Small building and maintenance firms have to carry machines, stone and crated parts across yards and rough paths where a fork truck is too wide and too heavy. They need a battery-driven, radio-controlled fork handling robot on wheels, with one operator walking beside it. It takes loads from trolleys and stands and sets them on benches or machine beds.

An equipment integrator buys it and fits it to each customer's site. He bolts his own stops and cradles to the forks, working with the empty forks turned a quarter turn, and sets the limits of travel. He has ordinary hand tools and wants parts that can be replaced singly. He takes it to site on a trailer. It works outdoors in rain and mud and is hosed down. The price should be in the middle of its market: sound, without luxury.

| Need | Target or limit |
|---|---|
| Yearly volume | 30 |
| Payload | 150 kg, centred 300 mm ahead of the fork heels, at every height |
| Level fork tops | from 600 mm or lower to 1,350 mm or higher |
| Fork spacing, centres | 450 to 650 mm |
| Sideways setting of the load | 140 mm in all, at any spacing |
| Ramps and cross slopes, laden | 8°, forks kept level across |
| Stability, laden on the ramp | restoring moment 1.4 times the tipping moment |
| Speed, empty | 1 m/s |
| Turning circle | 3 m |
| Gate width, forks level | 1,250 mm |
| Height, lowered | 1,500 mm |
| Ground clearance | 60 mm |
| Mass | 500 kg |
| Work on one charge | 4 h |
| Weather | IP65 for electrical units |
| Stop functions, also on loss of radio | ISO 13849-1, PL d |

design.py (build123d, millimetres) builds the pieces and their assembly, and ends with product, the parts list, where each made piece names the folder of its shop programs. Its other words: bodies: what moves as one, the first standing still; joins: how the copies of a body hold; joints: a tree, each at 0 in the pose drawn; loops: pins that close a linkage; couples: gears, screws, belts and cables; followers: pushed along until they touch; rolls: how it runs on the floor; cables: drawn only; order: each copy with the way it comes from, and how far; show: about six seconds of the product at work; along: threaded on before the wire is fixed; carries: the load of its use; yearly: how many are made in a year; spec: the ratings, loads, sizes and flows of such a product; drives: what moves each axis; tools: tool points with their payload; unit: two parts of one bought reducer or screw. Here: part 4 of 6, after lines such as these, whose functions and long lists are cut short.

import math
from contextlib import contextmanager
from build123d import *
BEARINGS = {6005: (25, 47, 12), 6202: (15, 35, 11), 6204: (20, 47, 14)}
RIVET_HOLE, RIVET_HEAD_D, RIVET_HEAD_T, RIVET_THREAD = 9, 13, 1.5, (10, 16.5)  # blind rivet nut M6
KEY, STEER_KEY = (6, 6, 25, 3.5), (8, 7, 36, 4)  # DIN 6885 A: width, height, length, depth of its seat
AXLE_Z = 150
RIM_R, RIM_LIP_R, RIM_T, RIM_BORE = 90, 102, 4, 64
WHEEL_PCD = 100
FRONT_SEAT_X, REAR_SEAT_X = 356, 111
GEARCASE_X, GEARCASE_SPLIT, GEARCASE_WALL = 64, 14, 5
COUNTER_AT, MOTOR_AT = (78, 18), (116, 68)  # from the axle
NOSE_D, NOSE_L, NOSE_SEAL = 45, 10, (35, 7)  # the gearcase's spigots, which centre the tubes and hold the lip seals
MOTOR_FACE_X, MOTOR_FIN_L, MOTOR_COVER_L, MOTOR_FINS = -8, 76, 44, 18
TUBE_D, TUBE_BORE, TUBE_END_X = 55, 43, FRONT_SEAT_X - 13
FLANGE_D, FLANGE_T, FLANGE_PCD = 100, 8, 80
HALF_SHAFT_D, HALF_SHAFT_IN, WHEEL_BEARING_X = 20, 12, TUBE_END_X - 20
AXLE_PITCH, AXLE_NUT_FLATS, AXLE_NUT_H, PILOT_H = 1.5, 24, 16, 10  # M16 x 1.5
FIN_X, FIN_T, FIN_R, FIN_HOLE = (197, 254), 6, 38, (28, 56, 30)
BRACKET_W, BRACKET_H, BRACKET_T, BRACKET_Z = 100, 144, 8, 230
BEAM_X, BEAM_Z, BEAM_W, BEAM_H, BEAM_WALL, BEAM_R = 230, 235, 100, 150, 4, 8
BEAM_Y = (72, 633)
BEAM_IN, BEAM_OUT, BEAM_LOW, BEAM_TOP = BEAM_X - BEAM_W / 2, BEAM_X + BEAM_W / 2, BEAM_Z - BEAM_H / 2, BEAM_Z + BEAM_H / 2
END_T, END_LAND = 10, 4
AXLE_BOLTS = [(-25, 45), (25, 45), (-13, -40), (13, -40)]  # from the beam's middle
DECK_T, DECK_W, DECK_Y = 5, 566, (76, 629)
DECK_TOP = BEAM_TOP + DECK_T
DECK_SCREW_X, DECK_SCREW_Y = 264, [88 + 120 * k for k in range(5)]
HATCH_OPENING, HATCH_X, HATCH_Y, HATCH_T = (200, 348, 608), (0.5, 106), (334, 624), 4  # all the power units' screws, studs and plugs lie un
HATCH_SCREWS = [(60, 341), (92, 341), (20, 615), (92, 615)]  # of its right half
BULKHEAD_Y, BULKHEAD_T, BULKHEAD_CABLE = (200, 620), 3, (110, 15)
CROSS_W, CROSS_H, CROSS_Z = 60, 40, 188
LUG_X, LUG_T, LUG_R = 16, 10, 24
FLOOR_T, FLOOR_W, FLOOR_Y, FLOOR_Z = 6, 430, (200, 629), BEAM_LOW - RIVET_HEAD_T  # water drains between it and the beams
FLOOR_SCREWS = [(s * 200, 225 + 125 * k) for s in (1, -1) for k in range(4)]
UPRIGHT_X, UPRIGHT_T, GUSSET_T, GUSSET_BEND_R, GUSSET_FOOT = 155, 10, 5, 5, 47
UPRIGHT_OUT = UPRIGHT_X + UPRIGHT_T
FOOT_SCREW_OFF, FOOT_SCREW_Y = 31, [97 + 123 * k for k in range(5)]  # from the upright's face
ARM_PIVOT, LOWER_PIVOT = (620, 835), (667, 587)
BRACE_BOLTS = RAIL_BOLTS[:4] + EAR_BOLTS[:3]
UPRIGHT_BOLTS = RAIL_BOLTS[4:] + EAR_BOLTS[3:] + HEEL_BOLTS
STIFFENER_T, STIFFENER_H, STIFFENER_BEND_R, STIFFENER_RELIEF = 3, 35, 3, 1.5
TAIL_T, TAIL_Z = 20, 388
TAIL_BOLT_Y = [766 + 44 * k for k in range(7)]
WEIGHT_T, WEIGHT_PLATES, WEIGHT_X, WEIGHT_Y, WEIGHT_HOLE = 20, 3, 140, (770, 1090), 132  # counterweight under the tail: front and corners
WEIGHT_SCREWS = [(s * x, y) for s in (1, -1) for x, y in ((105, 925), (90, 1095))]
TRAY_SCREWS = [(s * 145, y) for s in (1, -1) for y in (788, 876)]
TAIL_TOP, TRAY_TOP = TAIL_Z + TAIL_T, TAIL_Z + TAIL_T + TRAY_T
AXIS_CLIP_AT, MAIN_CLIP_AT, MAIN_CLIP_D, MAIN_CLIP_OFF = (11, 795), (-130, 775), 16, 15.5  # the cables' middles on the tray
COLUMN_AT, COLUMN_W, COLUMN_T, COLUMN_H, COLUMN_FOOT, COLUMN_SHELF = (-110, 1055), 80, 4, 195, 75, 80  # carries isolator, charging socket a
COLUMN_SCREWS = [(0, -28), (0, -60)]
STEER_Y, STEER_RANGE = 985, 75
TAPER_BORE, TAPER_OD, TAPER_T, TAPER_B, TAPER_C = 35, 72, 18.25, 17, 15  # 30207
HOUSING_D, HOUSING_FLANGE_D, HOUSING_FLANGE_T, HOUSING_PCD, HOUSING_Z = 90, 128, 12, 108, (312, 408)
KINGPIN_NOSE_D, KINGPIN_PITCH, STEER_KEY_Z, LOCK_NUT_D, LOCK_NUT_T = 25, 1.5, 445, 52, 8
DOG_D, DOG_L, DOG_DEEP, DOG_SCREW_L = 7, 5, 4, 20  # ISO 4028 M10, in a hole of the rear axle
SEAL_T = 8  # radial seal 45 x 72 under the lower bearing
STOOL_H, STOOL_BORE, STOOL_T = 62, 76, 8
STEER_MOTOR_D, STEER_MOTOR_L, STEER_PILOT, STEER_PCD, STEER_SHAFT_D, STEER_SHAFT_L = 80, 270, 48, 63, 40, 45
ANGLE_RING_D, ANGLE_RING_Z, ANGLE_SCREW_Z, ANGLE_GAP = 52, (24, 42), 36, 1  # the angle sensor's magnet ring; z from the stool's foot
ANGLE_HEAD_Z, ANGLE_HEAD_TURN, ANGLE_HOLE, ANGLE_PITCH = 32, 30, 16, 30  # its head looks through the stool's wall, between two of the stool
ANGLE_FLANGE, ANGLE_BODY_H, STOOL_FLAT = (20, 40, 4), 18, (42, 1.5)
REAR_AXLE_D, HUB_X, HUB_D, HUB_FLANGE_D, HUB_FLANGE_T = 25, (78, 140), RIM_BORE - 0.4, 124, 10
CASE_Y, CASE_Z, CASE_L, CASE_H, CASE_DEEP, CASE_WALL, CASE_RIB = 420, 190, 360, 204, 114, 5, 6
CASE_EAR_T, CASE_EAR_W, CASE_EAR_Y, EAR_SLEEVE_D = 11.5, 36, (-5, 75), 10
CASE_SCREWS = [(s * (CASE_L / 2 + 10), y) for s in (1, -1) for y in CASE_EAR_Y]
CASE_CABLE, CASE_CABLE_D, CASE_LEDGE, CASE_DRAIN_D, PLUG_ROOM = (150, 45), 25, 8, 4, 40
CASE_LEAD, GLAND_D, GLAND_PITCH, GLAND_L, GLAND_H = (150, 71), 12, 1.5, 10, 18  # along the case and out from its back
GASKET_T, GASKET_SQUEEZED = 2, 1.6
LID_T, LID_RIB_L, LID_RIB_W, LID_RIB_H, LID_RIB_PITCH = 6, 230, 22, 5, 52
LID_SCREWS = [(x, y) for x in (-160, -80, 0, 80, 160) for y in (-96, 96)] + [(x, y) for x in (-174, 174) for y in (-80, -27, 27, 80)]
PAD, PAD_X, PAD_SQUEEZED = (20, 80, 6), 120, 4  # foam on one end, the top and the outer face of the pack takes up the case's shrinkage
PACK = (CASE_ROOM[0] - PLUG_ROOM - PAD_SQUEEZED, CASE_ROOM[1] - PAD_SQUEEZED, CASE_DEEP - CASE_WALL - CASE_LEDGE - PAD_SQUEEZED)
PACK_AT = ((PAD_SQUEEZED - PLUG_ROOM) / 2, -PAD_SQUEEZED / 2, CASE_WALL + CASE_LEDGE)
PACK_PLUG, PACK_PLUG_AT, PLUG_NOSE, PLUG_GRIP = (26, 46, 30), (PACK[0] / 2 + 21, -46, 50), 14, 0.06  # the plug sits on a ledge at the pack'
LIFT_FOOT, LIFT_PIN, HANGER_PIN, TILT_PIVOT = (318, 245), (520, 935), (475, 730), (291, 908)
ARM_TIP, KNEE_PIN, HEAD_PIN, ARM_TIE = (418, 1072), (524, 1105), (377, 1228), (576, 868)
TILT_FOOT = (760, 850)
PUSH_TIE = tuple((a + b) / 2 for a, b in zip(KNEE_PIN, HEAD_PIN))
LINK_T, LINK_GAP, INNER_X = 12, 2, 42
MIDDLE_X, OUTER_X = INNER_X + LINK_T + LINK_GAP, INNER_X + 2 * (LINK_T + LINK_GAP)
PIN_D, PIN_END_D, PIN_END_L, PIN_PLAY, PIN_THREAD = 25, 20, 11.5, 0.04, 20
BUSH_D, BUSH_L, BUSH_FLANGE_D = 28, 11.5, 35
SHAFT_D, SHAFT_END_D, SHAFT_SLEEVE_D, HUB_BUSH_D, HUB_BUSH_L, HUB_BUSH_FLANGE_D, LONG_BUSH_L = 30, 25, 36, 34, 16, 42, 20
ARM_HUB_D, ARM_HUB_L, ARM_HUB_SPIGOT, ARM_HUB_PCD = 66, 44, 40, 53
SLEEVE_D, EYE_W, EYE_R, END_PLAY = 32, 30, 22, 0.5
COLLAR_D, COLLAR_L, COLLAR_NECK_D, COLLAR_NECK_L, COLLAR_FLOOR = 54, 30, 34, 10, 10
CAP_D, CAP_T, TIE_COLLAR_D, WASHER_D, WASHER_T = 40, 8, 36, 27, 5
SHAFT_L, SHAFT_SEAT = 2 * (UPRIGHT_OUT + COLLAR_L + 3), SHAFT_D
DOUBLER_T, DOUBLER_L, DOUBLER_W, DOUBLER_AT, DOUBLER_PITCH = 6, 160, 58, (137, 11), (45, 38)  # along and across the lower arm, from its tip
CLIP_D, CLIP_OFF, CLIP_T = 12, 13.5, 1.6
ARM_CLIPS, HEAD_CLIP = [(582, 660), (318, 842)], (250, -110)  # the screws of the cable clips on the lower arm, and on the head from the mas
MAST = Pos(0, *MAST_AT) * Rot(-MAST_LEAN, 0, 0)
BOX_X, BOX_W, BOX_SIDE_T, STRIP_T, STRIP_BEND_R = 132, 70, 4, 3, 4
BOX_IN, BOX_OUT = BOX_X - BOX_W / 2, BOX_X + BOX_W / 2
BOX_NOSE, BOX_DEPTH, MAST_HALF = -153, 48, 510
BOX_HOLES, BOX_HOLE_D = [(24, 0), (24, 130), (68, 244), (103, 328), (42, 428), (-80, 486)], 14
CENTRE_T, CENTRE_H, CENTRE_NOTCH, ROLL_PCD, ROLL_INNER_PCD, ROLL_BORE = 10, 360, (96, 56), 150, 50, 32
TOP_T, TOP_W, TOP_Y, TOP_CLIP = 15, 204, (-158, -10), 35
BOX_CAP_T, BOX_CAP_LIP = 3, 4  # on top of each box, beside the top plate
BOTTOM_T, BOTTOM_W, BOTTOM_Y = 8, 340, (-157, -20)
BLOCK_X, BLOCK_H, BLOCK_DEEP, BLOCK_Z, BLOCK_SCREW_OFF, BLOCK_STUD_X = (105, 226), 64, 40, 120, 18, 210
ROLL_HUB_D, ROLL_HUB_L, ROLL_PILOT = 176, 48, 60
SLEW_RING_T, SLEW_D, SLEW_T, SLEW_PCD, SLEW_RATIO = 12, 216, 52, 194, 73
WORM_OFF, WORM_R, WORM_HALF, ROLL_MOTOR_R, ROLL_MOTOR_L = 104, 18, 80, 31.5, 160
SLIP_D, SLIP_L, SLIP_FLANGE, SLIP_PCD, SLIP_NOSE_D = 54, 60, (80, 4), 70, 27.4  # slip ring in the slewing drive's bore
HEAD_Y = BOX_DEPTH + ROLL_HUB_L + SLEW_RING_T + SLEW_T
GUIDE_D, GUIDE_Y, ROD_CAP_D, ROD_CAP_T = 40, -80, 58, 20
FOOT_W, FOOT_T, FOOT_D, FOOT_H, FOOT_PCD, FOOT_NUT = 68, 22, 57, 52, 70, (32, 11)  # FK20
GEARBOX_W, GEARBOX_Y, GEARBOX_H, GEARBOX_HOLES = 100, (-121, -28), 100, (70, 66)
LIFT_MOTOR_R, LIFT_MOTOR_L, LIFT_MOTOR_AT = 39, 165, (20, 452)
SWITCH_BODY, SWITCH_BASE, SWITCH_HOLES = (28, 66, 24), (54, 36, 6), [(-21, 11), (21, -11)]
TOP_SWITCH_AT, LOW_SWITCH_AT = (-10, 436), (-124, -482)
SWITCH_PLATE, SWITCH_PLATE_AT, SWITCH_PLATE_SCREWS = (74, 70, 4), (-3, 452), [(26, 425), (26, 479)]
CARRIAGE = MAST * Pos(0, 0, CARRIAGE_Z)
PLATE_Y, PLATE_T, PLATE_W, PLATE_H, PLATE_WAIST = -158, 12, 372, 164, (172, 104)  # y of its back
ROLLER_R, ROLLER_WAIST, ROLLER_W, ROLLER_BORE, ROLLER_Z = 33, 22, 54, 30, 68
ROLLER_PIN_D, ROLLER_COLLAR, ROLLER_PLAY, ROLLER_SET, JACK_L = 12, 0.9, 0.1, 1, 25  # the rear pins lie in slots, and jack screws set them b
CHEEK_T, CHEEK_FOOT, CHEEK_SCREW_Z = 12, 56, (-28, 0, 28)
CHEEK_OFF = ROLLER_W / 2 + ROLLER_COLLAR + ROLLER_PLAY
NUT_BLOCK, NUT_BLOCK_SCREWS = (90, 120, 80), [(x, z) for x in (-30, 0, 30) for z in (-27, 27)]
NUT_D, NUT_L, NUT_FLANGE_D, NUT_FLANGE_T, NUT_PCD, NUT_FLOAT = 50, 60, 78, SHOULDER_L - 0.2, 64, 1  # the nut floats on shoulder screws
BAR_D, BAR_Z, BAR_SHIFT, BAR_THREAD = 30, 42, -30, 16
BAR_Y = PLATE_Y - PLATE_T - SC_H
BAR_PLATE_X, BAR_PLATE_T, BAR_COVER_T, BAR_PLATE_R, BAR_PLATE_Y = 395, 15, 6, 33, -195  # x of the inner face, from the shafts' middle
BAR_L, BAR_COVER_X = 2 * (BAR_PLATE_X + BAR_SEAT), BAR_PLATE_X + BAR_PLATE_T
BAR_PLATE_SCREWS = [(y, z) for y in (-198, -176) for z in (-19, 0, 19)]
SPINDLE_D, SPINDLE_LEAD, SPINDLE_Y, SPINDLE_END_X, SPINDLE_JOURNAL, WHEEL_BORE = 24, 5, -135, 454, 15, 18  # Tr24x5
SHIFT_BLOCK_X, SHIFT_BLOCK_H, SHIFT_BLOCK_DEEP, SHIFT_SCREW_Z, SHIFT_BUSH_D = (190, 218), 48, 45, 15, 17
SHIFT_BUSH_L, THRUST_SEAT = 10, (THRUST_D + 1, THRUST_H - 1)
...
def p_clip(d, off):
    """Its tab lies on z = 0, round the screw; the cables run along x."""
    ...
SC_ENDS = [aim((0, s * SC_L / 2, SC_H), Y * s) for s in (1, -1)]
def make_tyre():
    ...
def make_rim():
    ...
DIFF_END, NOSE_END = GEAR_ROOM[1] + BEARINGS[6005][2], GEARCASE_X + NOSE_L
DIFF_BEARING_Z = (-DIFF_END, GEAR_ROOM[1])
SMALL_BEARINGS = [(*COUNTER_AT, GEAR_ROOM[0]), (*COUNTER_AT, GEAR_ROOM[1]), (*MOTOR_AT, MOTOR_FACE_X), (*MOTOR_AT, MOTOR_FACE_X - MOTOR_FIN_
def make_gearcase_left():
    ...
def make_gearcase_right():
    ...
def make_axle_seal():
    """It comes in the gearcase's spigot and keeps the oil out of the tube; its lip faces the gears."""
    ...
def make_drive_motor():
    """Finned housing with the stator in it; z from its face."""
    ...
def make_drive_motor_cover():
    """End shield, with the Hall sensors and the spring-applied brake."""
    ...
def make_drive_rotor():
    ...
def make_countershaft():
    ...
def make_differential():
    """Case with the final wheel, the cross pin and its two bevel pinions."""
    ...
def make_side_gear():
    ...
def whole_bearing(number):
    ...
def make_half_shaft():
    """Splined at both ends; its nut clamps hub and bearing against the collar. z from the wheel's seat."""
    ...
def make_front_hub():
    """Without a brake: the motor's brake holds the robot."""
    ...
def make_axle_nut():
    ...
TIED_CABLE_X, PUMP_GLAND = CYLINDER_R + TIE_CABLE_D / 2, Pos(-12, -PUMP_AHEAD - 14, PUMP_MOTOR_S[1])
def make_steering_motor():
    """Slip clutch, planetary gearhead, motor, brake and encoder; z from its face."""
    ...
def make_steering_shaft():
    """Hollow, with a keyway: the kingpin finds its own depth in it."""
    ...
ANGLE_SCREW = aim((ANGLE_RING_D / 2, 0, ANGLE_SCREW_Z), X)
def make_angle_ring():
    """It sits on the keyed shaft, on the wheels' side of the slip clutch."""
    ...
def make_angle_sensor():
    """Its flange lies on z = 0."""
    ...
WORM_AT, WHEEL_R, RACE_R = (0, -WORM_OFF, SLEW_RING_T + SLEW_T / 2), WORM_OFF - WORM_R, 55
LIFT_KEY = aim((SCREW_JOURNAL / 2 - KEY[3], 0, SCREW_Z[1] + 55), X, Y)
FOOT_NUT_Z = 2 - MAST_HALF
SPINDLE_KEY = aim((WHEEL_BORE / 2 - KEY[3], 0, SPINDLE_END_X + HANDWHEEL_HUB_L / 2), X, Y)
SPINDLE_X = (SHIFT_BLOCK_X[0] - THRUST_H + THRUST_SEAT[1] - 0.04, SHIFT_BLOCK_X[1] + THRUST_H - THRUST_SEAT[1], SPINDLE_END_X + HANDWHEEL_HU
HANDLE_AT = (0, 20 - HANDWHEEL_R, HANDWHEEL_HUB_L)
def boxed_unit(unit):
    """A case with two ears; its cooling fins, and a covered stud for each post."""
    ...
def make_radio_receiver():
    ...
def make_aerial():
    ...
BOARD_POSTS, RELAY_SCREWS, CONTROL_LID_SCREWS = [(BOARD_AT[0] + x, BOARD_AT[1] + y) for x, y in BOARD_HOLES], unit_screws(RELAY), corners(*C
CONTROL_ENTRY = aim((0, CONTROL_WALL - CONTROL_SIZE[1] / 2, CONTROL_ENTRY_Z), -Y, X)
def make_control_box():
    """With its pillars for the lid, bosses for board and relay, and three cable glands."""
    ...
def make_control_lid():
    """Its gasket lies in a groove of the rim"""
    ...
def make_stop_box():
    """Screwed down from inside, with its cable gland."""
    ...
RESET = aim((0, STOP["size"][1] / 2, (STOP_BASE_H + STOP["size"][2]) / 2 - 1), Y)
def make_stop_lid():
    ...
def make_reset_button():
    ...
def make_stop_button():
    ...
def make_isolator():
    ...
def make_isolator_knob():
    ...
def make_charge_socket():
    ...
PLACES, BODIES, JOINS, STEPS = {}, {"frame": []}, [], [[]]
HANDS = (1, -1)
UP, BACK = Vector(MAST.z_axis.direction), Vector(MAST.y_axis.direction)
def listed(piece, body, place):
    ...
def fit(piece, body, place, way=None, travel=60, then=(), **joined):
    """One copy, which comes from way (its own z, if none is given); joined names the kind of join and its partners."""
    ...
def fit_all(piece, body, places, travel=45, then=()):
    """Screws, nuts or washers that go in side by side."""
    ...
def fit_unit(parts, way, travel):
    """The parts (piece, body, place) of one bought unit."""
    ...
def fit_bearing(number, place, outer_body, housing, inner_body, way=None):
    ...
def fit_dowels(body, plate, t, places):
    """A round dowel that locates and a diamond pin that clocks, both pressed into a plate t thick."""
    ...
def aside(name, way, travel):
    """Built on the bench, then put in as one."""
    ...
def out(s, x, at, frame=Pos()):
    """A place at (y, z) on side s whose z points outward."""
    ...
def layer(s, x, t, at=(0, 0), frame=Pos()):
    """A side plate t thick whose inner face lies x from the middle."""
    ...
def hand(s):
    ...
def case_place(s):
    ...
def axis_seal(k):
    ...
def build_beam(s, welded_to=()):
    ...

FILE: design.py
def build_chassis():
    beams = [build_beam(1)]
    with aside("cross tube", -X, 60):
        tube = fit("Cross tube", "frame", Pos(0, LIFT_FOOT[0], CROSS_Z), weld=beams)
        for s in HANDS:
            fit("Cylinder lug", "frame", layer(s, LUG_X, LUG_T, LIFT_FOOT), Z, weld=tube)
    walls = [fit("Bulkhead", "frame", aim((0, y, BEAM_Z), Y, -X), -X, weld=beams) for y in BULKHEAD_Y]
    beams.append(build_beam(-1, [tube, *walls]))
    for s, beam in zip(HANDS, beams):
        fit("Beam end", "frame", aim((s * BEAM_X, BEAM_Y[0], BEAM_Z), -Y, X), weld=beam)
        fit("Beam end", "frame", aim((s * BEAM_X, BEAM_Y[1] + END_T, BEAM_Z), -Y, X), Y, weld=beam)
    for y, wall in zip(BULKHEAD_Y, walls):
        for s in HANDS:
            fit("Blind grommet" if (y, s) == (BULKHEAD_Y[0], 1) else "Grommet", "frame", aim((s * BULKHEAD_CABLE[0], y + BULKHEAD_T, BEAM_Z + BULKHEAD_CABLE[1]), -Y), travel=30, snap=wall)
    for k, piece in enumerate(("Blind grommet", "Bulkhead seal")):
        fit(piece, "frame", axis_seal(k), travel=30, snap=walls[k])
    for s, beam in zip(HANDS, beams):
        for places in ([case_place(s) * p for p in on_top(CASE_SCREWS, 0)], [aim((x, y, BEAM_LOW), -Z) for x, y in FLOOR_SCREWS if x * s > 0]):
            JOINS.extend([nut, beam, "crimp"] for nut in fit_all("Rivet nut", "frame", places))  # a rivet nut is upset behind the wall with a setting tool
        fit("Beam grommet", "frame", case_place(s) * Pos(*CASE_CABLE, -BEAM_W), X * -s, 30, snap=beam)
    # The power units are wired, and later changed, from above through the hatch, which is closed last.
    with aside("floor", -Z, 100):
        fit("Floor plate", "frame", Pos(0, 0, FLOOR_Z - FLOOR_T))
        for piece, unit in FLOOR_UNITS.items():
            fit_all(piece, "frame", on_top(unit["at"], FLOOR_Z))
        fit_all("Cap screw M4x10", "frame", on_top(FLOOR_UNIT_SCREWS, FLOOR_Z + EAR_T), 90)
    fit_all("Button screw M6x25", "frame", [aim((x, y, FLOOR_Z - FLOOR_T), -Z) for x, y in FLOOR_SCREWS], 30)
    with aside("deck", Z, 60):
        deck = fit("Deck", "frame", Pos(0, 0, BEAM_TOP))
        JOINS.extend([nut, deck, "weld"] for nut in fit_all("Weld nut", "frame", [aim((s * (UPRIGHT_X - FOOT_SCREW_OFF), y, BEAM_TOP), -Z) for s in HANDS for y in FOOT_SCREW_Y]))


def fit_wheel(s, x, y, body):
    seat = out(s, x, (y, AXLE_Z))
    fit_unit([("Rim", body, seat), ("Tyre", body, seat)], X * s, 120)
    fit_all("Cap screw M10x16", body, [seat * p for p in on_top(ring(WHEEL_PCD, 4, 45), RIM_T)], 80)


def build_front_axle():
    axle, centre, front = side(0, (0, AXLE_Z)), (0, AXLE_Z), BEAM_Y[0] - END_T
    motor = axle * Pos(*MOTOR_AT, MOTOR_FACE_X)
    with aside("front axle", -Y, 220):
        fit_unit([("Gearcase left", "frame", axle), ("Gearcase right", "frame", axle), ("Drive motor", "frame", motor), ("Drive motor cover", "frame", motor * Pos(0, 0, -MOTOR_FIN_L)),
                          *[("Gearbox bearing", "frame", axle * Pos(*p)) for p in SMALL_BEARINGS], *[("Differential bearing", "frame", axle * Pos(0, 0, z)) for z in DIFF_BEARING_Z],
                          ("Drive rotor", "drive rotor", axle * Pos(*MOTOR_AT)), ("Countershaft", "countershaft", axle * Pos(*COUNTER_AT)), ("Differential", "differential", axle),
                          *[("Axle seal", "frame", out(s, NOSE_END - NOSE_SEAL[1], centre)) for s in HANDS], *[("Side gear", f"front {hand(s)} wheel", out(s, 0, centre)) for s in HANDS]], Z, 200)
        for s in HANDS:
            wheel = f"front {hand(s)} wheel"
            with aside(f"{hand(s)} axle tube", X * s, 60):
                tube = fit("Axle tube", "frame", out(s, GEARCASE_X, centre))
                fins = [fit("Axle fin", "frame", layer(s, x, FIN_T, centre), X * s, 200, weld=tube) for x in FIN_X]
                fit("Axle bracket", "frame", aim((s * BEAM_X, front, BEAM_Z), -Y, X), Y, weld=fins)
                fit("Tube flange", "frame", out(s, GEARCASE_X, centre), X * -s, weld=tube)
            fit_all("Cap screw M8x20", "frame", [out(s, GEARCASE_X + FLANGE_T, (y, AXLE_Z + z)) for y, z in FLANGE_HOLES], TUBE_END_X)
            with aside(f"{hand(s)} half shaft", X * s, 380):
                shaft = fit("Half shaft", wheel, out(s, FRONT_SEAT_X, centre))
                JOINS.append([fit_bearing(6204, out(s, WHEEL_BEARING_X, centre), "frame", tube, wheel), shaft, "press"])
            fit("Bore circlip", "frame", out(s, WHEEL_BEARING_X + BEARINGS[6204][2], centre), snap=tube)
            fit("Front hub", wheel, out(s, FRONT_SEAT_X, centre), travel=80)
            fit("Axle nut", wheel, out(s, FRONT_SEAT_X + PILOT_H, centre))
    fit_all("Cap screw M10x20", "frame", [aim((s * BEAM_X + x, front - BRACKET_T, BEAM_Z + z), -Y) for s in HANDS for x, z in AXLE_BOLTS], 110)
    for s in HANDS:
        fit_wheel(s, FRONT_SEAT_X, 0, f"front {hand(s)} wheel")


def build_uprights():
    """Their nuts go on only when both main shafts are through, so that the shafts line the uprights up."""
    for s in HANDS:
        fit(f"Outer gusset {hand(s)}", "frame", layer(s, UPRIGHT_OUT, GUSSET_T), Z)
        fit_all("Button screw M8x25", "frame", on_top([(s * (UPRIGHT_OUT + FOOT_SCREW_OFF), y) for y in FOOT_SCREW_Y], DECK_TOP + GUSSET_T))
        fit_all("Button screw M8x20", "frame", on_top([(s * DECK_SCREW_X, y) for y in DECK_SCREW_Y], DECK_TOP))
        with aside(f"{hand(s)} upright", X * -s, 50):
            upright = fit("Upright", "frame", layer(s, UPRIGHT_X, UPRIGHT_T))
            fit(f"Stiffener {hand(s)}", "frame", layer(s, UPRIGHT_OUT + STIFFENER_H - STIFFENER_T, STIFFENER_T), X * s, weld=upright)
        fit("Brace", "frame", layer(s, UPRIGHT_X, UPRIGHT_T), Z, 250)
        fit(f"Inner gusset {hand(s)}", "frame", layer(s, UPRIGHT_X - GUSSET_T, GUSSET_T), Z, 580)
        fit_all("Button screw M8x20", "frame", on_top([(s * (UPRIGHT_X - FOOT_SCREW_OFF), y) for y in FOOT_SCREW_Y], DECK_TOP + GUSSET_T))
        fit_all("Button screw M10x30", "frame", [aim((s * (UPRIGHT_X - GUSSET_T), *p), X * -s) for p in BRACE_BOLTS + UPRIGHT_BOLTS])


CONTROL, COLUMN = Pos(*CONTROL_AT, TRAY_TOP), Pos(*COLUMN_AT, TAIL_TOP)
AXIS_CLIP, MAIN_CLIP = Pos(*AXIS_CLIP_SCREW, TRAY_TOP) * Rot(0, 0, 90), Pos(*MAIN_CLIP_SCREW, TRAY_TOP) * Rot(0, 0, -90)


def fit_clip(piece, body, place):
    fit(piece, body, place)
    fit("Button screw M5x12", body, place * Pos(0, 0, CLIP_T))


def build_tail():
    fit("Tail floor", "frame", Pos(0, 0, TAIL_Z), Y, 420)
    for s in HANDS:
        fit_all("Cap screw M8x20", "frame", [out(s, UPRIGHT_OUT + GUSSET_T, (y, TAIL_Z + TAIL_T / 2)) for y in TAIL_BOLT_Y])
    for k in range(WEIGHT_PLATES):
        fit("Counterweight", "frame", Pos(0, 0, TAIL_Z - (k + 1) * WEIGHT_T), -Z)
    fit_all("Button screw M10x80", "frame", [aim((x, y, TAIL_Z - WEIGHT_PLATES * WEIGHT_T), -Z) for x, y in WEIGHT_SCREWS], 90)
    fit("Tail tray", "frame", Pos(0, 0, TAIL_TOP), Y, 480)
    fit_all("Sunk screw M6x25", "frame", on_top(TRAY_SCREWS, TRAY_TOP))
    fit_clip("Cable clip", "frame", AXIS_CLIP)
    fit_clip("Main clip", "frame", MAIN_CLIP)
    receiver = Pos(*RECEIVER["at"][0], TRAY_TOP)
    fit_unit([("Radio receiver", "frame", receiver), ("Aerial", "frame", receiver * Pos(*AERIAL_AT, RECEIVER["size"][2]))], Z, 160)
    fit("Fuse holder", "frame", Pos(*FUSE["at"][0], TRAY_TOP), travel=160)
    fit("Converter", "frame", Pos(*CONVERTER["at"][0], TRAY_TOP), travel=160)
    box = fit("Control box", "frame", CONTROL, travel=160)
    fit_all("Cap screw M4x10", "frame", on_top(TRAY_UNIT_SCREWS, TRAY_TOP + EAR_T), 160)
    fit("Entry seal", "frame", CONTROL * CONTROL_ENTRY, travel=30, snap=box)
    fit("Safety relay", "frame", CONTROL * Pos(*RELAY["at"][0], CONTROL_BOSS_Z), travel=90)
    fit_all("Cap screw M4x10", "frame", [CONTROL * p for p in on_top(RELAY_SCREWS, CONTROL_BOSS_Z + EAR_T)], 90)
    fit_all("Standoff", "frame", [CONTROL * p for p in on_top(BOARD_POSTS, CONTROL_BOSS_Z)], 90)
    fit("Control board", "frame", CONTROL * Pos(*BOARD_AT, CONTROL_BOSS_Z + STANDOFF_H), travel=90)
    fit_all("Cap screw M3x6", "frame", [CONTROL * p for p in on_top(BOARD_POSTS, CONTROL_BOSS_Z + STANDOFF_H + BOARD_T)], 90)
    fit("Control lid", "frame", CONTROL * Pos(0, 0, CONTROL_SIZE[2]))
    fit_all("Lid screw", "frame", [CONTROL * p for p in on_top(CONTROL_LID_SCREWS, CONTROL_SIZE[2] + CONTROL_LID_T)])
    fit("Switch column", "frame", COLUMN)
    fit_all("Button screw M8x20", "frame", [COLUMN * p for p in on_top(COLUMN_SCREWS, COLUMN_T)])
    back = COLUMN * COLUMN_BACK
    isolator, stop = back * Pos(*ISOLATOR["at"][0]), COLUMN * Pos(*STOP["at"][0], COLUMN_H + COLUMN_T)
    fit_unit([("Isolator", "frame", isolator), ("Isolator knob", "frame", isolator * Pos(0, 0, ISOLATOR["size"][2]))], Y, 100)
    fit("Charge socket", "frame", back * Pos(*CHARGE["at"][0]), travel=100)
    fit_all("Washer M4", "frame", [back * p for p in on_top(COLUMN_BACK_SCREWS, EAR_T)], 100)
    fit_all("Cap screw M4x8", "frame", [back * p for p in on_top(COLUMN_BACK_SCREWS, EAR_T + EAR_WASHER_T)], 100)
    fit("Charge fuse", "frame", COLUMN * COLUMN_FRONT * Pos(*CHARGE_FUSE["at"][0]))
    fit_all("Cap screw M4x8", "frame", [COLUMN * COLUMN_FRONT * p for p in on_top(unit_screws(CHARGE_FUSE), EAR_T)])
    fit("Stop box", "frame", stop)
    fit_all("Cap screw M4x8", "frame", [stop * p for p in on_top(unit_screws(STOP, [(0, 0)]), STOP_WALL)])
    fit_unit([("Stop lid", "frame", stop), ("Stop button", "frame", stop * Pos(0, 0, STOP["size"][2])), ("Reset button", "frame", stop * RESET)], Z, 60)

def build_steering():
    at = lambda z: Pos(0, STEER_Y, z)
    low, high = at(HOUSING_Z[0] + TAPER_T) * Rot(180, 0, 0), at(HOUSING_Z[1] - TAPER_T)
    with aside("steering head", -Z, 145):
        with aside("kingpin housing", Z, 0):
            housing = fit("Kingpin housing", "frame", at(TAIL_Z))
            for place in (low, high):
                fit("Taper cup", "frame", place, press=housing)
            fit("Taper cone", "steering", low)
            fit("Kingpin seal", "frame", at(HOUSING_Z[0] - SEAL_T), -Z, press=housing)
        with aside("kingpin", -Z, 160):
            fit("Kingpin", "steering", at(AXLE_Z))
            fit("Rear axle", "steering", side(0, (STEER_Y, AXLE_Z)), travel=190)
            fit("Dog screw", "steering", aim((0, STEER_Y + REAR_AXLE_D / 2 - DOG_DEEP + DOG_SCREW_L, AXLE_Z), Y))
        fit("Taper cone", "steering", high, travel=70)
        fit("Kingpin nut", "steering", at(HOUSING_Z[1]), travel=70)
        fit("Steering key", "steering", at(AXLE_Z) * KINGPIN_KEY)
    stool, face = at(HOUSING_Z[1]), at(HOUSING_Z[1] + STOOL_H)
    with aside("steering motor", Z, 180):
        fit_unit([("Steering motor", "frame", face), ("Steering shaft", "steering", face)], Z, 60)
        fit("Motor stool", "frame", stool, -Z, 70)
        fit_all("Cap screw M6x20", "frame", [face * aim((x, y, -STOOL_T), -Z) for x, y in ring(STEER_PCD, 6)], 85)
        magnet = stool * Rot(0, 0, ANGLE_HEAD_TURN)  # its set screw is reached through the sensor's hole
        fit("Angle ring", "steering", magnet, -Z)
        fit("Set screw M4x5", "steering", magnet * ANGLE_SCREW * Pos(0, 0, 5 - (ANGLE_RING_D - STEER_SHAFT_D) / 2))
        fit("Angle sensor", "frame", stool * ANGLE_SEAT)
        fit_all("Cap screw M4x10", "frame", [stool * ANGLE_SEAT * p for p in on_top(ANGLE_SCREWS, ANGLE_FLANGE[2])])
    fit_all("Cap screw M8x40", "frame", [stool * p for p in on_top(ring(HOUSING_PCD, 6), STOOL_T)], 60)
    width, centre = BEARINGS[6204][2], (STEER_Y, AXLE_Z)
    for s in HANDS:
        wheel = f"rear {hand(s)} wheel"
        with aside(f"{hand(s)} hub", X * s, 80):
            hub = fit("Rear hub", wheel, out(s, REAR_SEAT_X, centre))
            fit_bearing(6204, out(s, HUB_X[0], centre), wheel, hub, "steering", X * -s)
            fit("Hub spacer", "steering", out(s, HUB_X[0] + width, centre))
            fit_bearing(6204, out(s, HUB_X[1] - width, centre), wheel, hub, "steering")
        fit("End washer", "steering", out(s, HUB_X[1], centre))
        fit("Cap screw M10x25", "steering", out(s, HUB_X[1] + WASHER_T, centre))
        fit_wheel(s, REAR_SEAT_X, STEER_Y, wheel)


def along(a, b):
    """An actuator's place: from its foot pin toward its rod pin."""
    return aim((0, *a), (0, b[0] - a[0], b[1] - a[1]), X)


LIFT, TILT = along(LIFT_FOOT, LIFT_PIN), along(TILT_FOOT, KNEE_PIN)


def fit_bushes(s, x, points, body, plate):
    for p in points:
        fit("Flanged bush", body, out(s, x + LINK_T, p), press=plate)


def fit_caps(s, x, points, body, piece="Pin cap"):
    for p in points:
        fit(piece, body, out(s, x + LINK_T, p) * Rot(0, 0, 45 * s))
        fit("Cap screw M10x25", body, out(s, x + LINK_T + (CAP_T if piece == "Pin cap" else COLLAR_FLOOR), p), travel=70)


def fit_hub(s, x, at, body):
    hub = fit("Arm hub", body, out(s, x + LINK_T, at))
    fit("Wrapped bush", body, out(s, x + LINK_T - PIN_END_L, at), X * -s, press=hub)
    fit("Hub bush", body, out(s, x + LINK_T + ARM_HUB_L, at), press=hub)
    fit_all("Cap screw M6x25", body, [aim((s * x, at[0] + y, at[1] + z), X * -s) for y, z in ring(ARM_HUB_PCD, 4)])


def upper_arm_side(s):
    with aside(f"upper arm {hand(s)}", X * s, 90):
        plate = fit("Upper arm", "upper arm", layer(s, INNER_X, LINK_T, ARM_PIVOT))
        fit_bushes(s, INNER_X, [LIFT_PIN, ARM_TIP], "upper arm", plate)
        fit_hub(s, INNER_X, ARM_PIVOT, "upper arm")


def eye_spacer(s, at, body, way):
    fit("Eye spacer", body, out(s, EYE_W / 2 + END_PLAY, at), way, 130)


def push_link_side(s):
    with aside(f"push link {hand(s)}", X * s, 60):
        link = fit("Push link", "push link", layer(s, INNER_X, LINK_T, PUSH_TIE) * Rot(0, 0, heading(KNEE_PIN, HEAD_PIN)))
        fit_bushes(s, INNER_X, [KNEE_PIN, HEAD_PIN], "push link", link)


SLIP = MAST * aim((0, HEAD_Y + LINK_T, 0), Y, X)


def arm_clip(s, at):
    """On the arm's inner face; the cables lie along the arm, under the screw."""
    return aim((s * OUTER_X, *at), X * -s, Vector(0, *about(HANGER_PIN, [TILT_PIVOT])[0]) * s)


def head_clip(s):
    """On the cheek's inner face; the cables rise ahead of the screw."""
    return MAST * aim((s * MIDDLE_X, *HEAD_CLIP), X * -s, Z * s)


def build_linkage():
    with aside("linkage", LIFT.z_axis.direction, 420):
        upper_arm_side(1)
        for p in (ARM_TIE, TILT_FOOT):
            fit("Tie pin", "upper arm", side(0, p), -X)
        fit("Link pin", "hanger", side(0, LIFT_PIN), -X)
        fit("Link pin", "idler", side(0, ARM_TIP), -X)
        eye_spacer(1, LIFT_PIN, "hanger", -X)
        eye_spacer(1, TILT_FOOT, "upper arm", -X)
        fit_unit([*[(part, "lift cylinder", LIFT) for part in ("Lift cylinder", "Oil tank", "Pump block", "Pump motor", "Rod pipe", "Foot pipe")],
                  ("Pump gland", "lift cylinder", LIFT * PUMP_GLAND), ("Lift rod", "lift rod", LIFT)], -X, 130)
        fit_unit([("Tilt actuator", "tilt actuator", TILT), ("Tilt rod", "tilt rod", TILT)], -X, 130)
        eye_spacer(-1, LIFT_PIN, "hanger", -X)
        eye_spacer(-1, TILT_FOOT, "upper arm", -X)
        upper_arm_side(-1)
        fit("Link pin", "idler", side(0, KNEE_PIN), X, 150)
        for s in HANDS:
            fit_caps(s, INNER_X, [ARM_TIE], "upper arm", "Tie collar")
            fit_caps(s, INNER_X, [TILT_FOOT], "upper arm")
            eye_spacer(s, KNEE_PIN, "idler", X * s)
        push_link_side(1)
        fit("Tie pin", "push link", side(0, PUSH_TIE), -X)
        push_link_side(-1)
        fit("Link pin", "head", side(0, HEAD_PIN), X, 150)
        for s in HANDS:
            fit_caps(s, INNER_X, [PUSH_TIE], "push link")
            fit("Idler", "idler", layer(s, MIDDLE_X, LINK_T, ARM_TIP), X * s)
            fit_caps(s, MIDDLE_X, [ARM_TIP, KNEE_PIN], "idler")
            with aside(f"hanger {hand(s)}", X * s, 60):
                link = fit("Hanger", "hanger", layer(s, MIDDLE_X, LINK_T, LIFT_PIN))
                fit_bushes(s, MIDDLE_X, [HANGER_PIN], "hanger", link)
                fit("Stub pin", "lower arm", out(s, OUTER_X, HANGER_PIN), X * -s)
            fit_caps(s, MIDDLE_X, [LIFT_PIN], "hanger", "Pin collar")
            with aside(f"head cheek {hand(s)}", X * s, 60):
                cheek = fit("Head cheek", "head", layer(s, MIDDLE_X, LINK_T, frame=MAST))
                fit_bushes(s, MIDDLE_X, [TILT_PIVOT], "head", cheek)
                fit_clip("Cable clip", "head", head_clip(s))
            fit_caps(s, MIDDLE_X, [HEAD_PIN], "head")
        face = MAST * aim((0, HEAD_Y + LINK_T, 0), -Y, X)
        with aside("head plate", -BACK, 60):
            plate = fit("Head plate", "head", face)
            fit_dowels("head", plate, LINK_T, [face * p for p in on_top(HEAD_DOWELS, 0)])
            fit_unit([("Slip ring", "head", SLIP), ("Slip rotor", "mast", SLIP)], BACK, 150)
            fit_all("Cap screw M4x12", "head", [SLIP * p for p in on_top(SLIP_SCREWS, SLIP_FLANGE[1])])
        fit_all("Sunk screw M6x25", "head", [face * p for p in on_top(HEAD_SCREWS, LINK_T)])
        fit("Tilt pin", "lower arm", side(0, TILT_PIVOT), X, 180)
        for s in HANDS:
            with aside(f"lower arm {hand(s)}", X * s, 90):
                fit("Lower arm", "lower arm", layer(s, OUTER_X, LINK_T, LOWER_PIVOT))
                fit_hub(s, OUTER_X, LOWER_PIVOT, "lower arm")
                fit("Doubler", "lower arm", layer(s, OUTER_X - DOUBLER_T, DOUBLER_T) * DOUBLER_PLACE, X * -s)
                fit_all("Button screw M6x18", "lower arm", [out(s, OUTER_X + LINK_T, p) for p in DOUBLER_SCREWS])
                for at in ARM_CLIPS:
                    fit_clip("Cable clip", "lower arm", arm_clip(s, at))
            fit_caps(s, OUTER_X, [TILT_PIVOT, HANGER_PIN], "lower arm", "Pin collar")
    for piece, x, at in (("Upper sleeve", INNER_X, ARM_PIVOT), ("Lower sleeve", OUTER_X, LOWER_PIVOT)):
        for s in HANDS:
            fit(piece, "frame", out(s, sleeve_start(x), at), Y, 160)
        fit("Main shaft", "frame", side(0, at), travel=SHAFT_L + 20)
    for s in HANDS:
        fit_all("Dome nut M10", "frame", [out(s, UPRIGHT_OUT + GUSSET_T, p) for p in BRACE_BOLTS + UPRIGHT_BOLTS])
        for at in (ARM_PIVOT, LOWER_PIVOT):
            collar = out(s, UPRIGHT_OUT, at) * Rot(0, 0, -90 if s > 0 else 180)
            fit("Shaft collar", "frame", collar)
            for place in COLLAR_SCREWS:
                fit("Set screw M8x12", "frame", collar * place * Pos(0, 0, SHAFT_END_D / 2 + 12 - COLLAR_D / 2), travel=30)
    tie = listed("Cable tie", "lift cylinder", LIFT * Pos(0, 0, TIE_AT))
    STEPS[-1].append({"put": [tie], "in_place": "tied"})
    JOINS.append([tie, "Lift cylinder-1", "tie"])
    fit("Foot pin", "frame", side(0, LIFT_FOOT), travel=BEAM_OUT + 40)
    for s in HANDS:
        fit("Large washer M10", "frame", out(s, LUG_X + LUG_T, LIFT_FOOT), travel=BEAM_OUT)
        fit("Cap screw M10x16", "frame", out(s, LUG_X + LUG_T + 2.5, LIFT_FOOT), travel=BEAM_OUT)


SLEW = MAST * aim((0, BOX_DEPTH + ROLL_HUB_L, 0), Y, X)
# Where the cables enter and leave the mast's boxes
MAST_CABLE_HOLES = {"motor in": (1, BOX_HOLES[1]), "motor out": (1, BOX_HOLES[2]), "top in": (-1, BOX_HOLES[1]), "top out": (-1, BOX_HOLES[5]), "low in": (1, (BOX_HOLES[1][0], -BOX_HOLES[1][1]))}
LOW_CABLE_HOLE = (BOX_HOLES[4][0], -BOX_HOLES[4][1])


def build_mast():
    fit_unit([("Slew housing", "head", SLEW), ("Roll motor", "head", SLEW * aim(Vector(WORM_AT) - X * WORM_HALF, -X, Y)), ("Slew worm", "roll worm", SLEW * aim(WORM_AT, X)), ("Slew ring", "mast", SLEW)], -BACK, 140)
    fit_all("Cap screw M8x25", "head", [SLEW * p for p in on_top(SLEW_SCREWS, SLEW_RING_T + SLEW_T + LINK_T)], 30)
    centre = MAST * aim((0, BOX_DEPTH, 0), -Y, X)
    with aside("mast frame", -BACK, 80):
        sides, outer_sides = [], []
        for s in HANDS:
            with aside(f"mast {hand(s)}", X * s, 60):
                sides.append(fit("Mast side", "mast", layer(s, BOX_IN, BOX_SIDE_T, frame=MAST)))
                strips = [fit(piece, "mast", MAST * Pos(s * BOX_X, 0, 0), X * s, weld=sides[-1]) for piece in ("Mast front strip", "Mast back strip")]
                for z in (BLOCK_Z, -BLOCK_Z):
                    fit("Block pad", "mast", MAST * aim((s * BOX_X, BOX_DEPTH - STRIP_T, z), -Y, X), X * s, 80, weld=strips[1])
                outer_sides.append(fit("Mast side", "mast", layer(s, BOX_OUT - BOX_SIDE_T, BOX_SIDE_T, frame=MAST), X * s, weld=strips))
            if s > 0:
                plate = fit("Centre plate", "mast", centre, -X, weld=sides)
        JOINS.append([sides[1], plate, "weld"])
        top = fit("Top plate", "mast", MAST * Pos(0, 0, MAST_HALF), weld=sides)
        for s, outer in zip(HANDS, outer_sides):
            fit("Box cap", "mast", MAST * aim((s * BOX_X, 0, MAST_HALF + BOX_CAP_T / 2), Z * s, X * s) * Pos(0, 0, -BOX_CAP_T / 2), UP, weld=[top, outer])
        fit("Bottom plate", "mast", MAST * Pos(0, 0, -MAST_HALF - BOTTOM_T), -UP, weld=sides)
        for s, (y, z) in MAST_CABLE_HOLES.values():
            fit("Mast grommet", "mast", out(s, BOX_IN, (y, z), MAST), X * -s, 30, snap=sides[HANDS.index(s)])
        fit("Mast grommet", "mast", out(1, BOX_OUT - BOX_SIDE_T, LOW_CABLE_HOLE, MAST), travel=30, snap=outer_sides[0])
        for s, z in corners(2, 2 * BLOCK_Z):
            block = MAST * aim((0, BOX_DEPTH, z), Y, X * s)
            fit("Side block", "mast", block)
            fit_all("Cap screw M6x50", "mast", [block * Pos(BOX_X + k * BLOCK_SCREW_OFF, 0, BLOCK_DEEP) for k in HANDS], 60)
            fit("Button screw M8x12", "mast", block * aim((BLOCK_STUD_X, 0, 0), -Z))
        fit("Roll grommet", "mast", centre, snap=plate, press="Slip rotor-1")
        fit_dowels("mast", plate, CENTRE_T, [centre * aim((x, z, CENTRE_T), -Z) for x, z in HUB_DOWELS])
        fit("Roll hub", "mast", MAST * aim((0, BOX_DEPTH, 0), Y, X))
        fit_all("Button screw M5x20", "mast", [centre * p for p in on_top(ring(ROLL_INNER_PCD, 8), CENTRE_T)])
    fit_all("Cap screw M8x70", "mast", [centre * p for p in on_top(ring(ROLL_PCD, 8), CENTRE_T)], 90)


ROLLERS = []


def build_roller_set(s):
    """Four rollers between two cheeks, for one guide rod. The jack screws are set at the mast's humps, before the rear pins' screws are tightened."""
    frame, width = CARRIAGE * Pos(s * BOX_X, 0, 0), BEARINGS[6202][2]
    for p in ROLLER_PLACES:
        body = f"roller {len(ROLLERS) + 1}"
        with aside(body, BACK, 200):
            roller = fit("Roller", body, frame * side(0, p))
            for k in HANDS:
                inner = fit_bearing(6202, out(k, ROLLER_W / 2 - width, p, frame), body, roller, "carriage")
                fit("Roller bush", "carriage", out(k, 0, p, frame), press=inner)
        fit("Roller pin", "carriage", frame * side(0, p), X * s, 150)
        ROLLERS.append((body, roller, s, p))
    fit_all("Set screw M6x25", "carriage", [frame * aim((k * (CHEEK_OFF + CHEEK_T / 2), y + ROLLER_PIN_D / 2 + JACK_L, z), Y) for k in HANDS for y, z in ROLLER_PLACES[2:]])
    for k in HANDS:
        fit_all("Large washer M6", "carriage", [out(k, CHEEK_OFF + CHEEK_T, p, frame) for p in ROLLER_PLACES])
        fit_all("Button screw M6x12", "carriage", [out(k, CHEEK_OFF + CHEEK_T + 1.6, p, frame) for p in ROLLER_PLACES])


SPINDLE = CARRIAGE * side(0, (SPINDLE_Y, 0))
BARS = CARRIAGE * Pos(BAR_SHIFT, 0, 0)
SWITCHES = {"top lever": MAST * aim((TOP_SWITCH_AT[0], GEARBOX_Y[0] - SWITCH_PLATE[2], TOP_SWITCH_AT[1]), -Y, -X), "low lever": MAST * side(BOX_OUT, LOW_SWITCH_AT)}


def fit_thrust_bearing(place, spindle):
    _, shaft_washer = fit_unit([("Thrust washer", "carriage", place), ("Thrust race", "spindle", place)], -X, 45)
    JOINS.append([shaft_washer, spindle, "press"])


def build_carriage():
    plate, screw = CARRIAGE * aim((0, PLATE_Y, 0), -Y, X), MAST * Pos(0, GUIDE_Y, 0)
    nut, foot = CARRIAGE * Pos(0, GUIDE_Y, -NUT_BLOCK[2] / 2), screw * Pos(0, 0, -MAST_HALF)
    with aside("carriage", -BACK, 330):
        fit("Carriage plate", "carriage", plate)
        for s, k in corners(2, 2):
            fit("Roller cheek", "carriage", layer(k, CHEEK_OFF, CHEEK_T, frame=CARRIAGE * Pos(s * BOX_X, 0, 0)), BACK)
        fit_all("Sunk screw M6x25", "carriage", [plate * p for p in on_top(SUNK_SCREWS, PLATE_T)])
        fit_all("Button screw M6x25", "carriage", [plate * p for p in on_top(INNER_CHEEK_SCREWS, PLATE_T)])
        with aside("lift screw", BACK, 60):
            fit("Nut block", "carriage", nut)
            fit_unit([("Lift nut", "carriage", nut), ("Lift screw", "lift screw", screw)], -UP, 500)
            fit_all("Shoulder screw", "carriage", [nut * aim((x, y, 0), -Z) for x, y in ring(NUT_PCD, 4, 45)])
            fit_unit([("Screw foot", "mast", foot), ("Foot bearing", "lift screw", foot)], -UP, 70)
            fit("Foot nut", "lift screw", screw * Pos(0, 0, FOOT_NUT_Z), -UP)
            fit("Key", "lift screw", screw * LIFT_KEY)
            fit_unit([("Lift gearbox", "mast", MAST), ("Lift motor", "mast", MAST * aim((LIFT_MOTOR_AT[0], GEARBOX_Y[1], LIFT_MOTOR_AT[1]), Y, -Z)), ("Lift output", "lift screw", screw)], UP, 120)
        fit_all("Button screw M6x25", "carriage", [plate * p for p in on_top(NUT_BLOCK_SCREWS, PLATE_T)])
        # The bushes are screwed tight with a gauge block between their shafts, which sets the end plates' spacing, before the rollers cover their screws.
        for block in [plate * p * Rot(0, 0, 90) for p in on_top(SC_PLACES, PLATE_T)]:
            fit_unit([("Housed bush", "carriage", block), *[("Bush wiper", "carriage", block * end) for end in SC_ENDS]], -BACK, 45)
        for p in BAR_PLACES:
            fit("Cross shaft", "shift frame", BARS * side(-BAR_L / 2, p), travel=BAR_L)
        fit_all("Button screw M8x25", "carriage", [plate * aim((x, z, 0), -Z) for x, z in SC_SCREWS], 200)
        for s in HANDS:
            build_roller_set(s)
    for s in HANDS:
        low = MAST * Pos(s * BOX_X, GUIDE_Y, -MAST_HALF - BOTTOM_T)
        fit("Guide rod", "mast", low * Pos(0, 0, END_PLAY), travel=2 * MAST_HALF + 40)
        for end in (low * Rot(180, 0, 0), low * Pos(0, 0, 2 * MAST_HALF + BOTTOM_T + BOX_CAP_T)):
            fit("Rod cap", "mast", end, travel=30)
            fit("Cap screw M12x30", "mast", end * Pos(0, 0, ROD_CAP_T / 2), travel=40)
    # Foot and gearbox are screwed tight with the carriage run up to each; the nut floats over what is left.
    fit_all("Cap screw M6x30", "mast", [MAST * p for p in on_top(FOOT_SCREWS, FOOT_T - MAST_HALF)], 70)
    fit_all("Button screw M8x25", "mast", [MAST * p for p in on_top(GEARBOX_SCREWS, MAST_HALF + TOP_T)])
    face = MAST * aim((0, GEARBOX_Y[0], 0), -Y, X)
    fit("Switch plate", "mast", face)
    fit_all("Cap screw M5x12", "mast", [face * p for p in on_top(SWITCH_PLATE_SCREWS, SWITCH_PLATE[2])])
    for (lever, place), length in zip(SWITCHES.items(), (10, 12)):
        fit_unit([("Limit switch", "mast", place), ("Switch lever", lever, place)], place.z_axis.direction, 60)
        fit_all(f"Cap screw M4x{length}", "mast", [place * p for p in on_top(SWITCH_HOLES, SWITCH_BASE[2])])
    with aside("shift spindle", X, 60):
        # The spindle stands on the anvil, journal up, and each shaft washer is pressed on with a sleeve, so no force goes through the balls.
        outer, inner = SPINDLE * Pos(0, 0, SHIFT_BLOCK_X[1] - THRUST_SEAT[1]), SPINDLE * aim(Z * (SHIFT_BLOCK_X[0] + THRUST_SEAT[1]), -Z)
        spindle = fit("Shift spindle", "spindle", SPINDLE)
        fit_thrust_bearing(outer, spindle)
        with aside("spindle block", -X, 60):
            block = fit("Spindle block", "carriage", SPINDLE * Pos(0, 0, SHIFT_BLOCK_X[0]))
            fit("Spindle bush", "carriage", SPINDLE * Pos(0, 0, (sum(SHIFT_BLOCK_X) - SHIFT_BUSH_L) / 2), press=block)
        fit_thrust_bearing(inner, spindle)
        fit("Large washer M8", "spindle", SPINDLE * aim(Z * SPINDLE_X[0], -Z))
        fit("Button screw M8x16", "spindle", SPINDLE * aim(Z * (SPINDLE_X[0] - 2), -Z))
    fit_all("Sunk screw M6x25", "carriage", [plate * p for p in on_top(SHIFT_SCREWS, PLATE_T)])


def fit_shift_nut():
    """The spindle is wound into it as the end plate goes on."""
    seat = SPINDLE * Pos(0, 0, BAR_SHIFT + BAR_COVER_X + BAR_COVER_T)
    fit("Shift nut", "shift frame", seat * Rot(180, 0, 0), X)
    fit_all("Nut sleeve", "shift frame", [seat * aim((y, z, 0), -Z) for y, z in SHIFT_NUT_SCREWS])
    fit("Nut ring", "shift frame", seat * aim(Z * -SHIFT_SLEEVE_L, -Z, X))
    fit_all("Cap screw M5x20", "shift frame", [seat * p for p in on_top(SHIFT_NUT_SCREWS, SHIFT_FLANGE_T)])


def build_forks():
    for s, x in zip(HANDS, FORK_X):
        body, frame = f"{hand(s)} fork", CARRIAGE * Pos(x, 0, 0)
        with aside(body, X * s, 260):
            cheek = fit("Fork cheek", body, layer(1, FORK_GAP / 2, FORK_T, frame=frame))
            inside = [fit("Fork sleeve", body, frame * side(-FORK_GAP / 2, p), -X, weld=cheek) for p in BAR_PLACES]
            inside.append(fit("Fork spine", body, frame * Pos(0, FORK_SPINE_TIP, FORK_TOP), -X, weld=cheek))
            fit("Fork cheek", body, layer(-1, FORK_GAP / 2, FORK_T, frame=frame), -X, weld=inside)
        fit("Star knob", f"{hand(s)} knob", frame * aim((0, BAR_Y + BAR_D / 2 + 20, -BAR_Z), Y), travel=30)
        with aside(f"end plate {hand(s)}", X * s, 130):
            fit("Nut plate" if s > 0 else "End cover", "shift frame", layer(s, BAR_COVER_X, BAR_COVER_T, frame=BARS))
            fit("Shaft plate", "shift frame", BARS * aim(X * s * BAR_COVER_X, X * -s, Y))
            fit_all("Cap screw M6x25", "shift frame", [BARS * aim((s * BAR_L / 2, *p), X * -s) for p in BAR_PLATE_SCREWS])
            fit_all("Dome nut M6", "shift frame", [out(s, BAR_COVER_X + BAR_COVER_T, p, BARS) for p in BAR_PLATE_SCREWS])
            if s > 0:
                fit_shift_nut()
        fit_all("Cap screw M16x45", "shift frame", [out(s, BAR_COVER_X + BAR_COVER_T, p, BARS) for p in BAR_PLACES], 70)
    fit("Key", "spindle", SPINDLE * SPINDLE_KEY)
    fit("Handwheel", "spindle", SPINDLE * Pos(0, 0, SPINDLE_END_X))
    fit("Large washer M8", "spindle", SPINDLE * Pos(0, 0, SPINDLE_END_X + HANDWHEEL_HUB_L))
    fit("Button screw M8x16", "spindle", SPINDLE * Pos(0, 0, SPINDLE_END_X + HANDWHEEL_HUB_L + 2))
    fit("Folding handle", "spindle", SPINDLE * Pos(0, 0, SPINDLE_END_X) * Pos(*HANDLE_AT))


def build_batteries():
    """Each plug's leads go in through the beam with their lugs first."""
    for s in HANDS:
        case, rim = case_place(s), CASE_DEEP - GASKET_SQUEEZED
        with aside(f"{hand(s)} case", X * s, 60):
            shell = fit("Battery case", "frame", case)
            JOINS.extend([insert, shell, "press"] for insert in fit_all("Insert", "frame", [case * p for p in on_top(LID_SCREWS, rim)]))
            roof = case * aim((CASE_LEAD[0], CASE_H / 2 - CASE_RIB, CASE_LEAD[1]), Y, X)
            fit("Case gland" if s > 0 else "Case plug", "frame", roof)
            fit("Gland nut", "frame", roof * aim(Z * -CASE_WALL, -Z), travel=30)
        fit_all("Ear sleeve", "frame", [case * p for p in on_top(CASE_SCREWS, RIVET_HEAD_T)], 130)
        fit_all("Large washer M6", "frame", [case * p for p in on_top(CASE_SCREWS, CASE_EAR_T)], 130)
        fit_all("Button screw M6x30", "frame", [case * p for p in on_top(CASE_SCREWS, CASE_EAR_T + 1.6)], 130)
        fit("Case seal" if s > 0 else "Left case seal", "frame", case * Pos(*CASE_CABLE, -BEAM_WALL), travel=130, snap=f"Side beam {hand(s)}-1")
        pack, (long, high, deep) = case * Pos(*PACK_AT), PACK
        with aside(f"{hand(s)} pack", X * s, 120):
            battery = fit("Battery", "frame", pack)
            for place in (*on_top([(k * PAD_X, 0) for k in HANDS], deep), aim((-long / 2, 0, deep / 2), -X, Z), aim((0, high / 2, deep / 2), Y, Z)):
                fit("Battery pad", "frame", pack * place, glue=battery)
        fit("Battery plug", "frame", pack * Pos(*PACK_PLUG_AT), travel=80, press=battery)
        fit("Lid gasket", "frame", case * Pos(0, 0, rim))
        fit("Case lid", "frame", case * Pos(0, 0, CASE_DEEP))
        fit_all("Lid screw", "frame", [case * p for p in on_top(LID_SCREWS, CASE_DEEP + LID_T)])


def close_hatch():
    for s in HANDS:
        half = aim((0, 0, DECK_TOP + HATCH_T / 2), Z * s, X * s) * Pos(0, 0, -HATCH_T / 2)
        fit("Deck hatch", "frame", half, Z, 16, then=[X * s * 38, Y * (DECK_Y[0] - HATCH_Y[1])])
        screws = on_top([(s * x, y) for x, y in HATCH_SCREWS], DECK_TOP + HATCH_T)
        fit_all("Button screw M5x12", "frame", screws[:2], 250, then=[X * s * BEAM_OUT])  # over the brace
        fit_all("Button screw M5x12", "frame", screws[2:], 210, then=[Y * 280, Z * 300])  # over the tray


build_chassis()
build_uprights()
build_tail()
build_front_axle()
build_steering()
build_linkage()
build_mast()
build_carriage()
build_forks()
build_batteries()
close_hatch()


def copies(piece, shape):
    return [place * shape for place in PLACES[piece]]


if __name__ == "__main__":
    assembly = Compound(children=[
        *copies("Side beam right", make_side_beam_right()),  # Side beam right
        *copies("Deck strip", make_deck_strip()),  # Deck strip

        *copies("Gusset strip", make_gusset_strip()),  # Gusset strip
        *copies("Cross tube", make_cross_tube()),  # Cross tube
        *copies("Cylinder lug", make_cylinder_lug()),  # Cylinder lug
        *copies("Bulkhead", make_bulkhead()),  # Bulkhead
        *copies("Side beam left", make_side_beam_left()),  # Side beam left
        *copies("Beam end", make_beam_end()),  # Beam end
        *copies("Grommet", make_grommet()),  # Grommet
        *copies("Blind grommet", make_blind_grommet()),  # Blind grommet
        *copies("Isolator", make_isolator()),  # Isolator
        *copies("Isolator knob", make_isolator_knob()),  # Isolator knob
        *copies("Charge socket", make_charge_socket()),  # Charge socket
        *copies("Charge fuse", boxed_unit(CHARGE_FUSE)),  # Charge fuse
        *copies("Washer M4", plain_ring(9, 4.3, EAR_WASHER_T)),  # Washer M4
        *copies("Cap screw M4x8", cap_screw(4, 8)),  # Cap screw M4x8
        *copies("Rivet nut", make_rivet_nut()),  # Rivet nut
        *copies("Beam grommet", make_beam_grommet()),  # Beam grommet
        *copies("Deck", make_deck()),  # Deck
        *copies("Bulkhead seal", make_bulkhead_seal()),  # Bulkhead seal
        *copies("Weld nut", make_weld_nut()),  # Weld nut
        *copies("Deck hatch", make_deck_hatch()),  # Deck hatch
        *copies("Inner gusset right", make_inner_gusset_right()),  # Inner gusset right
        *copies("Button screw M8x20", button_screw(8, 20)),  # Button screw M8x20
        *copies("Upright", make_upright()),  # Upright
        *copies("Stiffener right", make_stiffener_right()),  # Stiffener right
        *copies("Brace", make_brace()),  # Brace
        *copies("Outer gusset right", make_outer_gusset_right()),  # Outer gusset right
        *copies("Button screw M8x25", button_screw(8, 25)),  # Button screw M8x25
        *copies("Button screw M10x30", button_screw(10, 30)),  # Button screw M10x30
        *copies("Dome nut M10", dome_nut(10)),  # Dome nut M10
        *copies("Inner gusset left", make_inner_gusset_left()),  # Inner gusset left
        *copies("Stiffener left", make_stiffener_left()),  # Stiffener left
        *copies("Outer gusset left", make_outer_gusset_left()),  # Outer gusset left
        *copies("Tail floor", make_tail_floor()),  # Tail floor
        *copies("Counterweight", make_counterweight()),  # Counterweight
        *copies("Button screw M10x80", button_screw(10, 80)),  # Button screw M10x80
        *copies("Tail tray", make_tail_tray()),  # Tail tray
        *copies("Cable clip", p_clip(CLIP_D, CLIP_OFF)),  # Cable clip
        *copies("Main clip", p_clip(MAIN_CLIP_D, MAIN_CLIP_OFF)),  # Main clip
        *copies("Control box", make_control_box()),  # Control box
        *copies("Entry seal", make_entry_seal()),  # Entry seal
        *copies("Safety relay", boxed_unit(RELAY)),  # Safety relay
        *copies("Control lid", make_control_lid()),  # Control lid
        *copies("Switch column", make_switch_column()),  # Switch column
        *copies("Radio receiver", make_radio_receiver()),  # Radio receiver
        *copies("Aerial", make_aerial()),  # Aerial
        *copies("Stop box", make_stop_box()),  # Stop box
        *copies("Stop lid", make_stop_lid()),  # Stop lid
        *copies("Stop button", make_stop_button()),  # Stop button
        *copies("Reset button", make_reset_button()),  # Reset button
        *copies("Button screw M5x12", button_screw(5, 12)),  # Button screw M5x12
        *copies("Gearcase left", make_gearcase_left()),  # Gearcase left
        *copies("Gearcase right", make_gearcase_right()),  # Gearcase right
        *copies("Drive motor", make_drive_motor()),  # Drive motor
        *copies("Drive motor cover", make_drive_motor_cover()),  # Drive motor cover
        *copies("Gearbox bearing", whole_bearing(6202)),  # Gearbox bearing
        *copies("Differential bearing", whole_bearing(6005)),  # Differential bearing
        *copies("Drive rotor", make_drive_rotor()),  # Drive rotor
        *copies("Countershaft", make_countershaft()),  # Countershaft
        *copies("Differential", make_differential()),  # Differential
        *copies("Side gear", make_side_gear()),  # Side gear
        *copies("Axle seal", make_axle_seal()),  # Axle seal
        *copies("Axle tube", make_axle_tube()),  # Axle tube
        *copies("Axle fin", make_axle_fin()),  # Axle fin
        *copies("Axle bracket", make_axle_bracket()),  # Axle bracket
        *copies("Tube flange", make_tube_flange()),  # Tube flange
        *copies("Cap screw M8x20", cap_screw(8, 20)),  # Cap screw M8x20
        *copies("Half shaft", make_half_shaft()),  # Half shaft
        *copies("Bearing 6204 outer", outer_ring(6204)),  # Bearing 6204 outer
        *copies("Bearing 6204 inner", inner_ring(6204)),  # Bearing 6204 inner
        *copies("Bore circlip", make_bore_circlip()),  # Bore circlip
        *copies("Front hub", make_front_hub()),  # Front hub
        *copies("Axle nut", make_axle_nut()),  # Axle nut
        *copies("Cap screw M10x20", cap_screw(10, 20)),  # Cap screw M10x20
        *copies("Rim", make_rim()),  # Rim
        *copies("Tyre", make_tyre()),  # Tyre
        *copies("Cap screw M10x16", cap_screw(10, 16)),  # Cap screw M10x16
        *copies("Kingpin housing", make_kingpin_housing()),  # Kingpin housing
        *copies("Taper cup", make_taper_cup()),  # Taper cup
        *copies("Taper cone", make_taper_cone()),  # Taper cone
        *copies("Kingpin seal", make_kingpin_seal()),  # Kingpin seal
        *copies("Kingpin", make_kingpin()),  # Kingpin
        *copies("Rear axle", make_rear_axle()),  # Rear axle
        *copies("Dog screw", make_dog_screw()),  # Dog screw
        *copies("Steering key", parallel_key(STEER_KEY)),  # Steering key
        *copies("Kingpin nut", lock_nut(LOCK_NUT_D, TAPER_BORE, LOCK_NUT_T)),  # Kingpin nut
        *copies("Steering motor", make_steering_motor()),  # Steering motor
        *copies("Steering shaft", make_steering_shaft()),  # Steering shaft
        *copies("Motor stool", make_motor_stool()),  # Motor stool
        *copies("Angle ring", make_angle_ring()),  # Angle ring
        *copies("Set screw M4x5", set_screw(4, 5)),  # Set screw M4x5
        *copies("Angle sensor", make_angle_sensor()),  # Angle sensor
        *copies("Cap screw M6x20", cap_screw(6, 20)),  # Cap screw M6x20
        *copies("Cap screw M8x40", cap_screw(8, 40)),  # Cap screw M8x40
        *copies("Rear hub", make_rear_hub()),  # Rear hub
        *copies("Hub spacer", make_hub_spacer()),  # Hub spacer
        *copies("End washer", make_end_washer()),  # End washer
        *copies("Cap screw M10x25", cap_screw(10, 25)),  # Cap screw M10x25
        *copies("Upper arm", make_upper_arm()),  # Upper arm
        *copies("Flanged bush", flanged_bush(PIN_D, BUSH_D, BUSH_L, BUSH_FLANGE_D)),  # Flanged bush
        *copies("Arm hub", make_arm_hub()),  # Arm hub
        *copies("Wrapped bush", plain_ring(HUB_BUSH_D, SHAFT_D + 0.05, LONG_BUSH_L)),  # Wrapped bush
        *copies("Hub bush", flanged_bush(SHAFT_D, HUB_BUSH_D, HUB_BUSH_L, HUB_BUSH_FLANGE_D)),  # Hub bush
        *copies("Cap screw M6x25", cap_screw(6, 25)),  # Cap screw M6x25
        *copies("Tie pin", make_tie_pin()),  # Tie pin
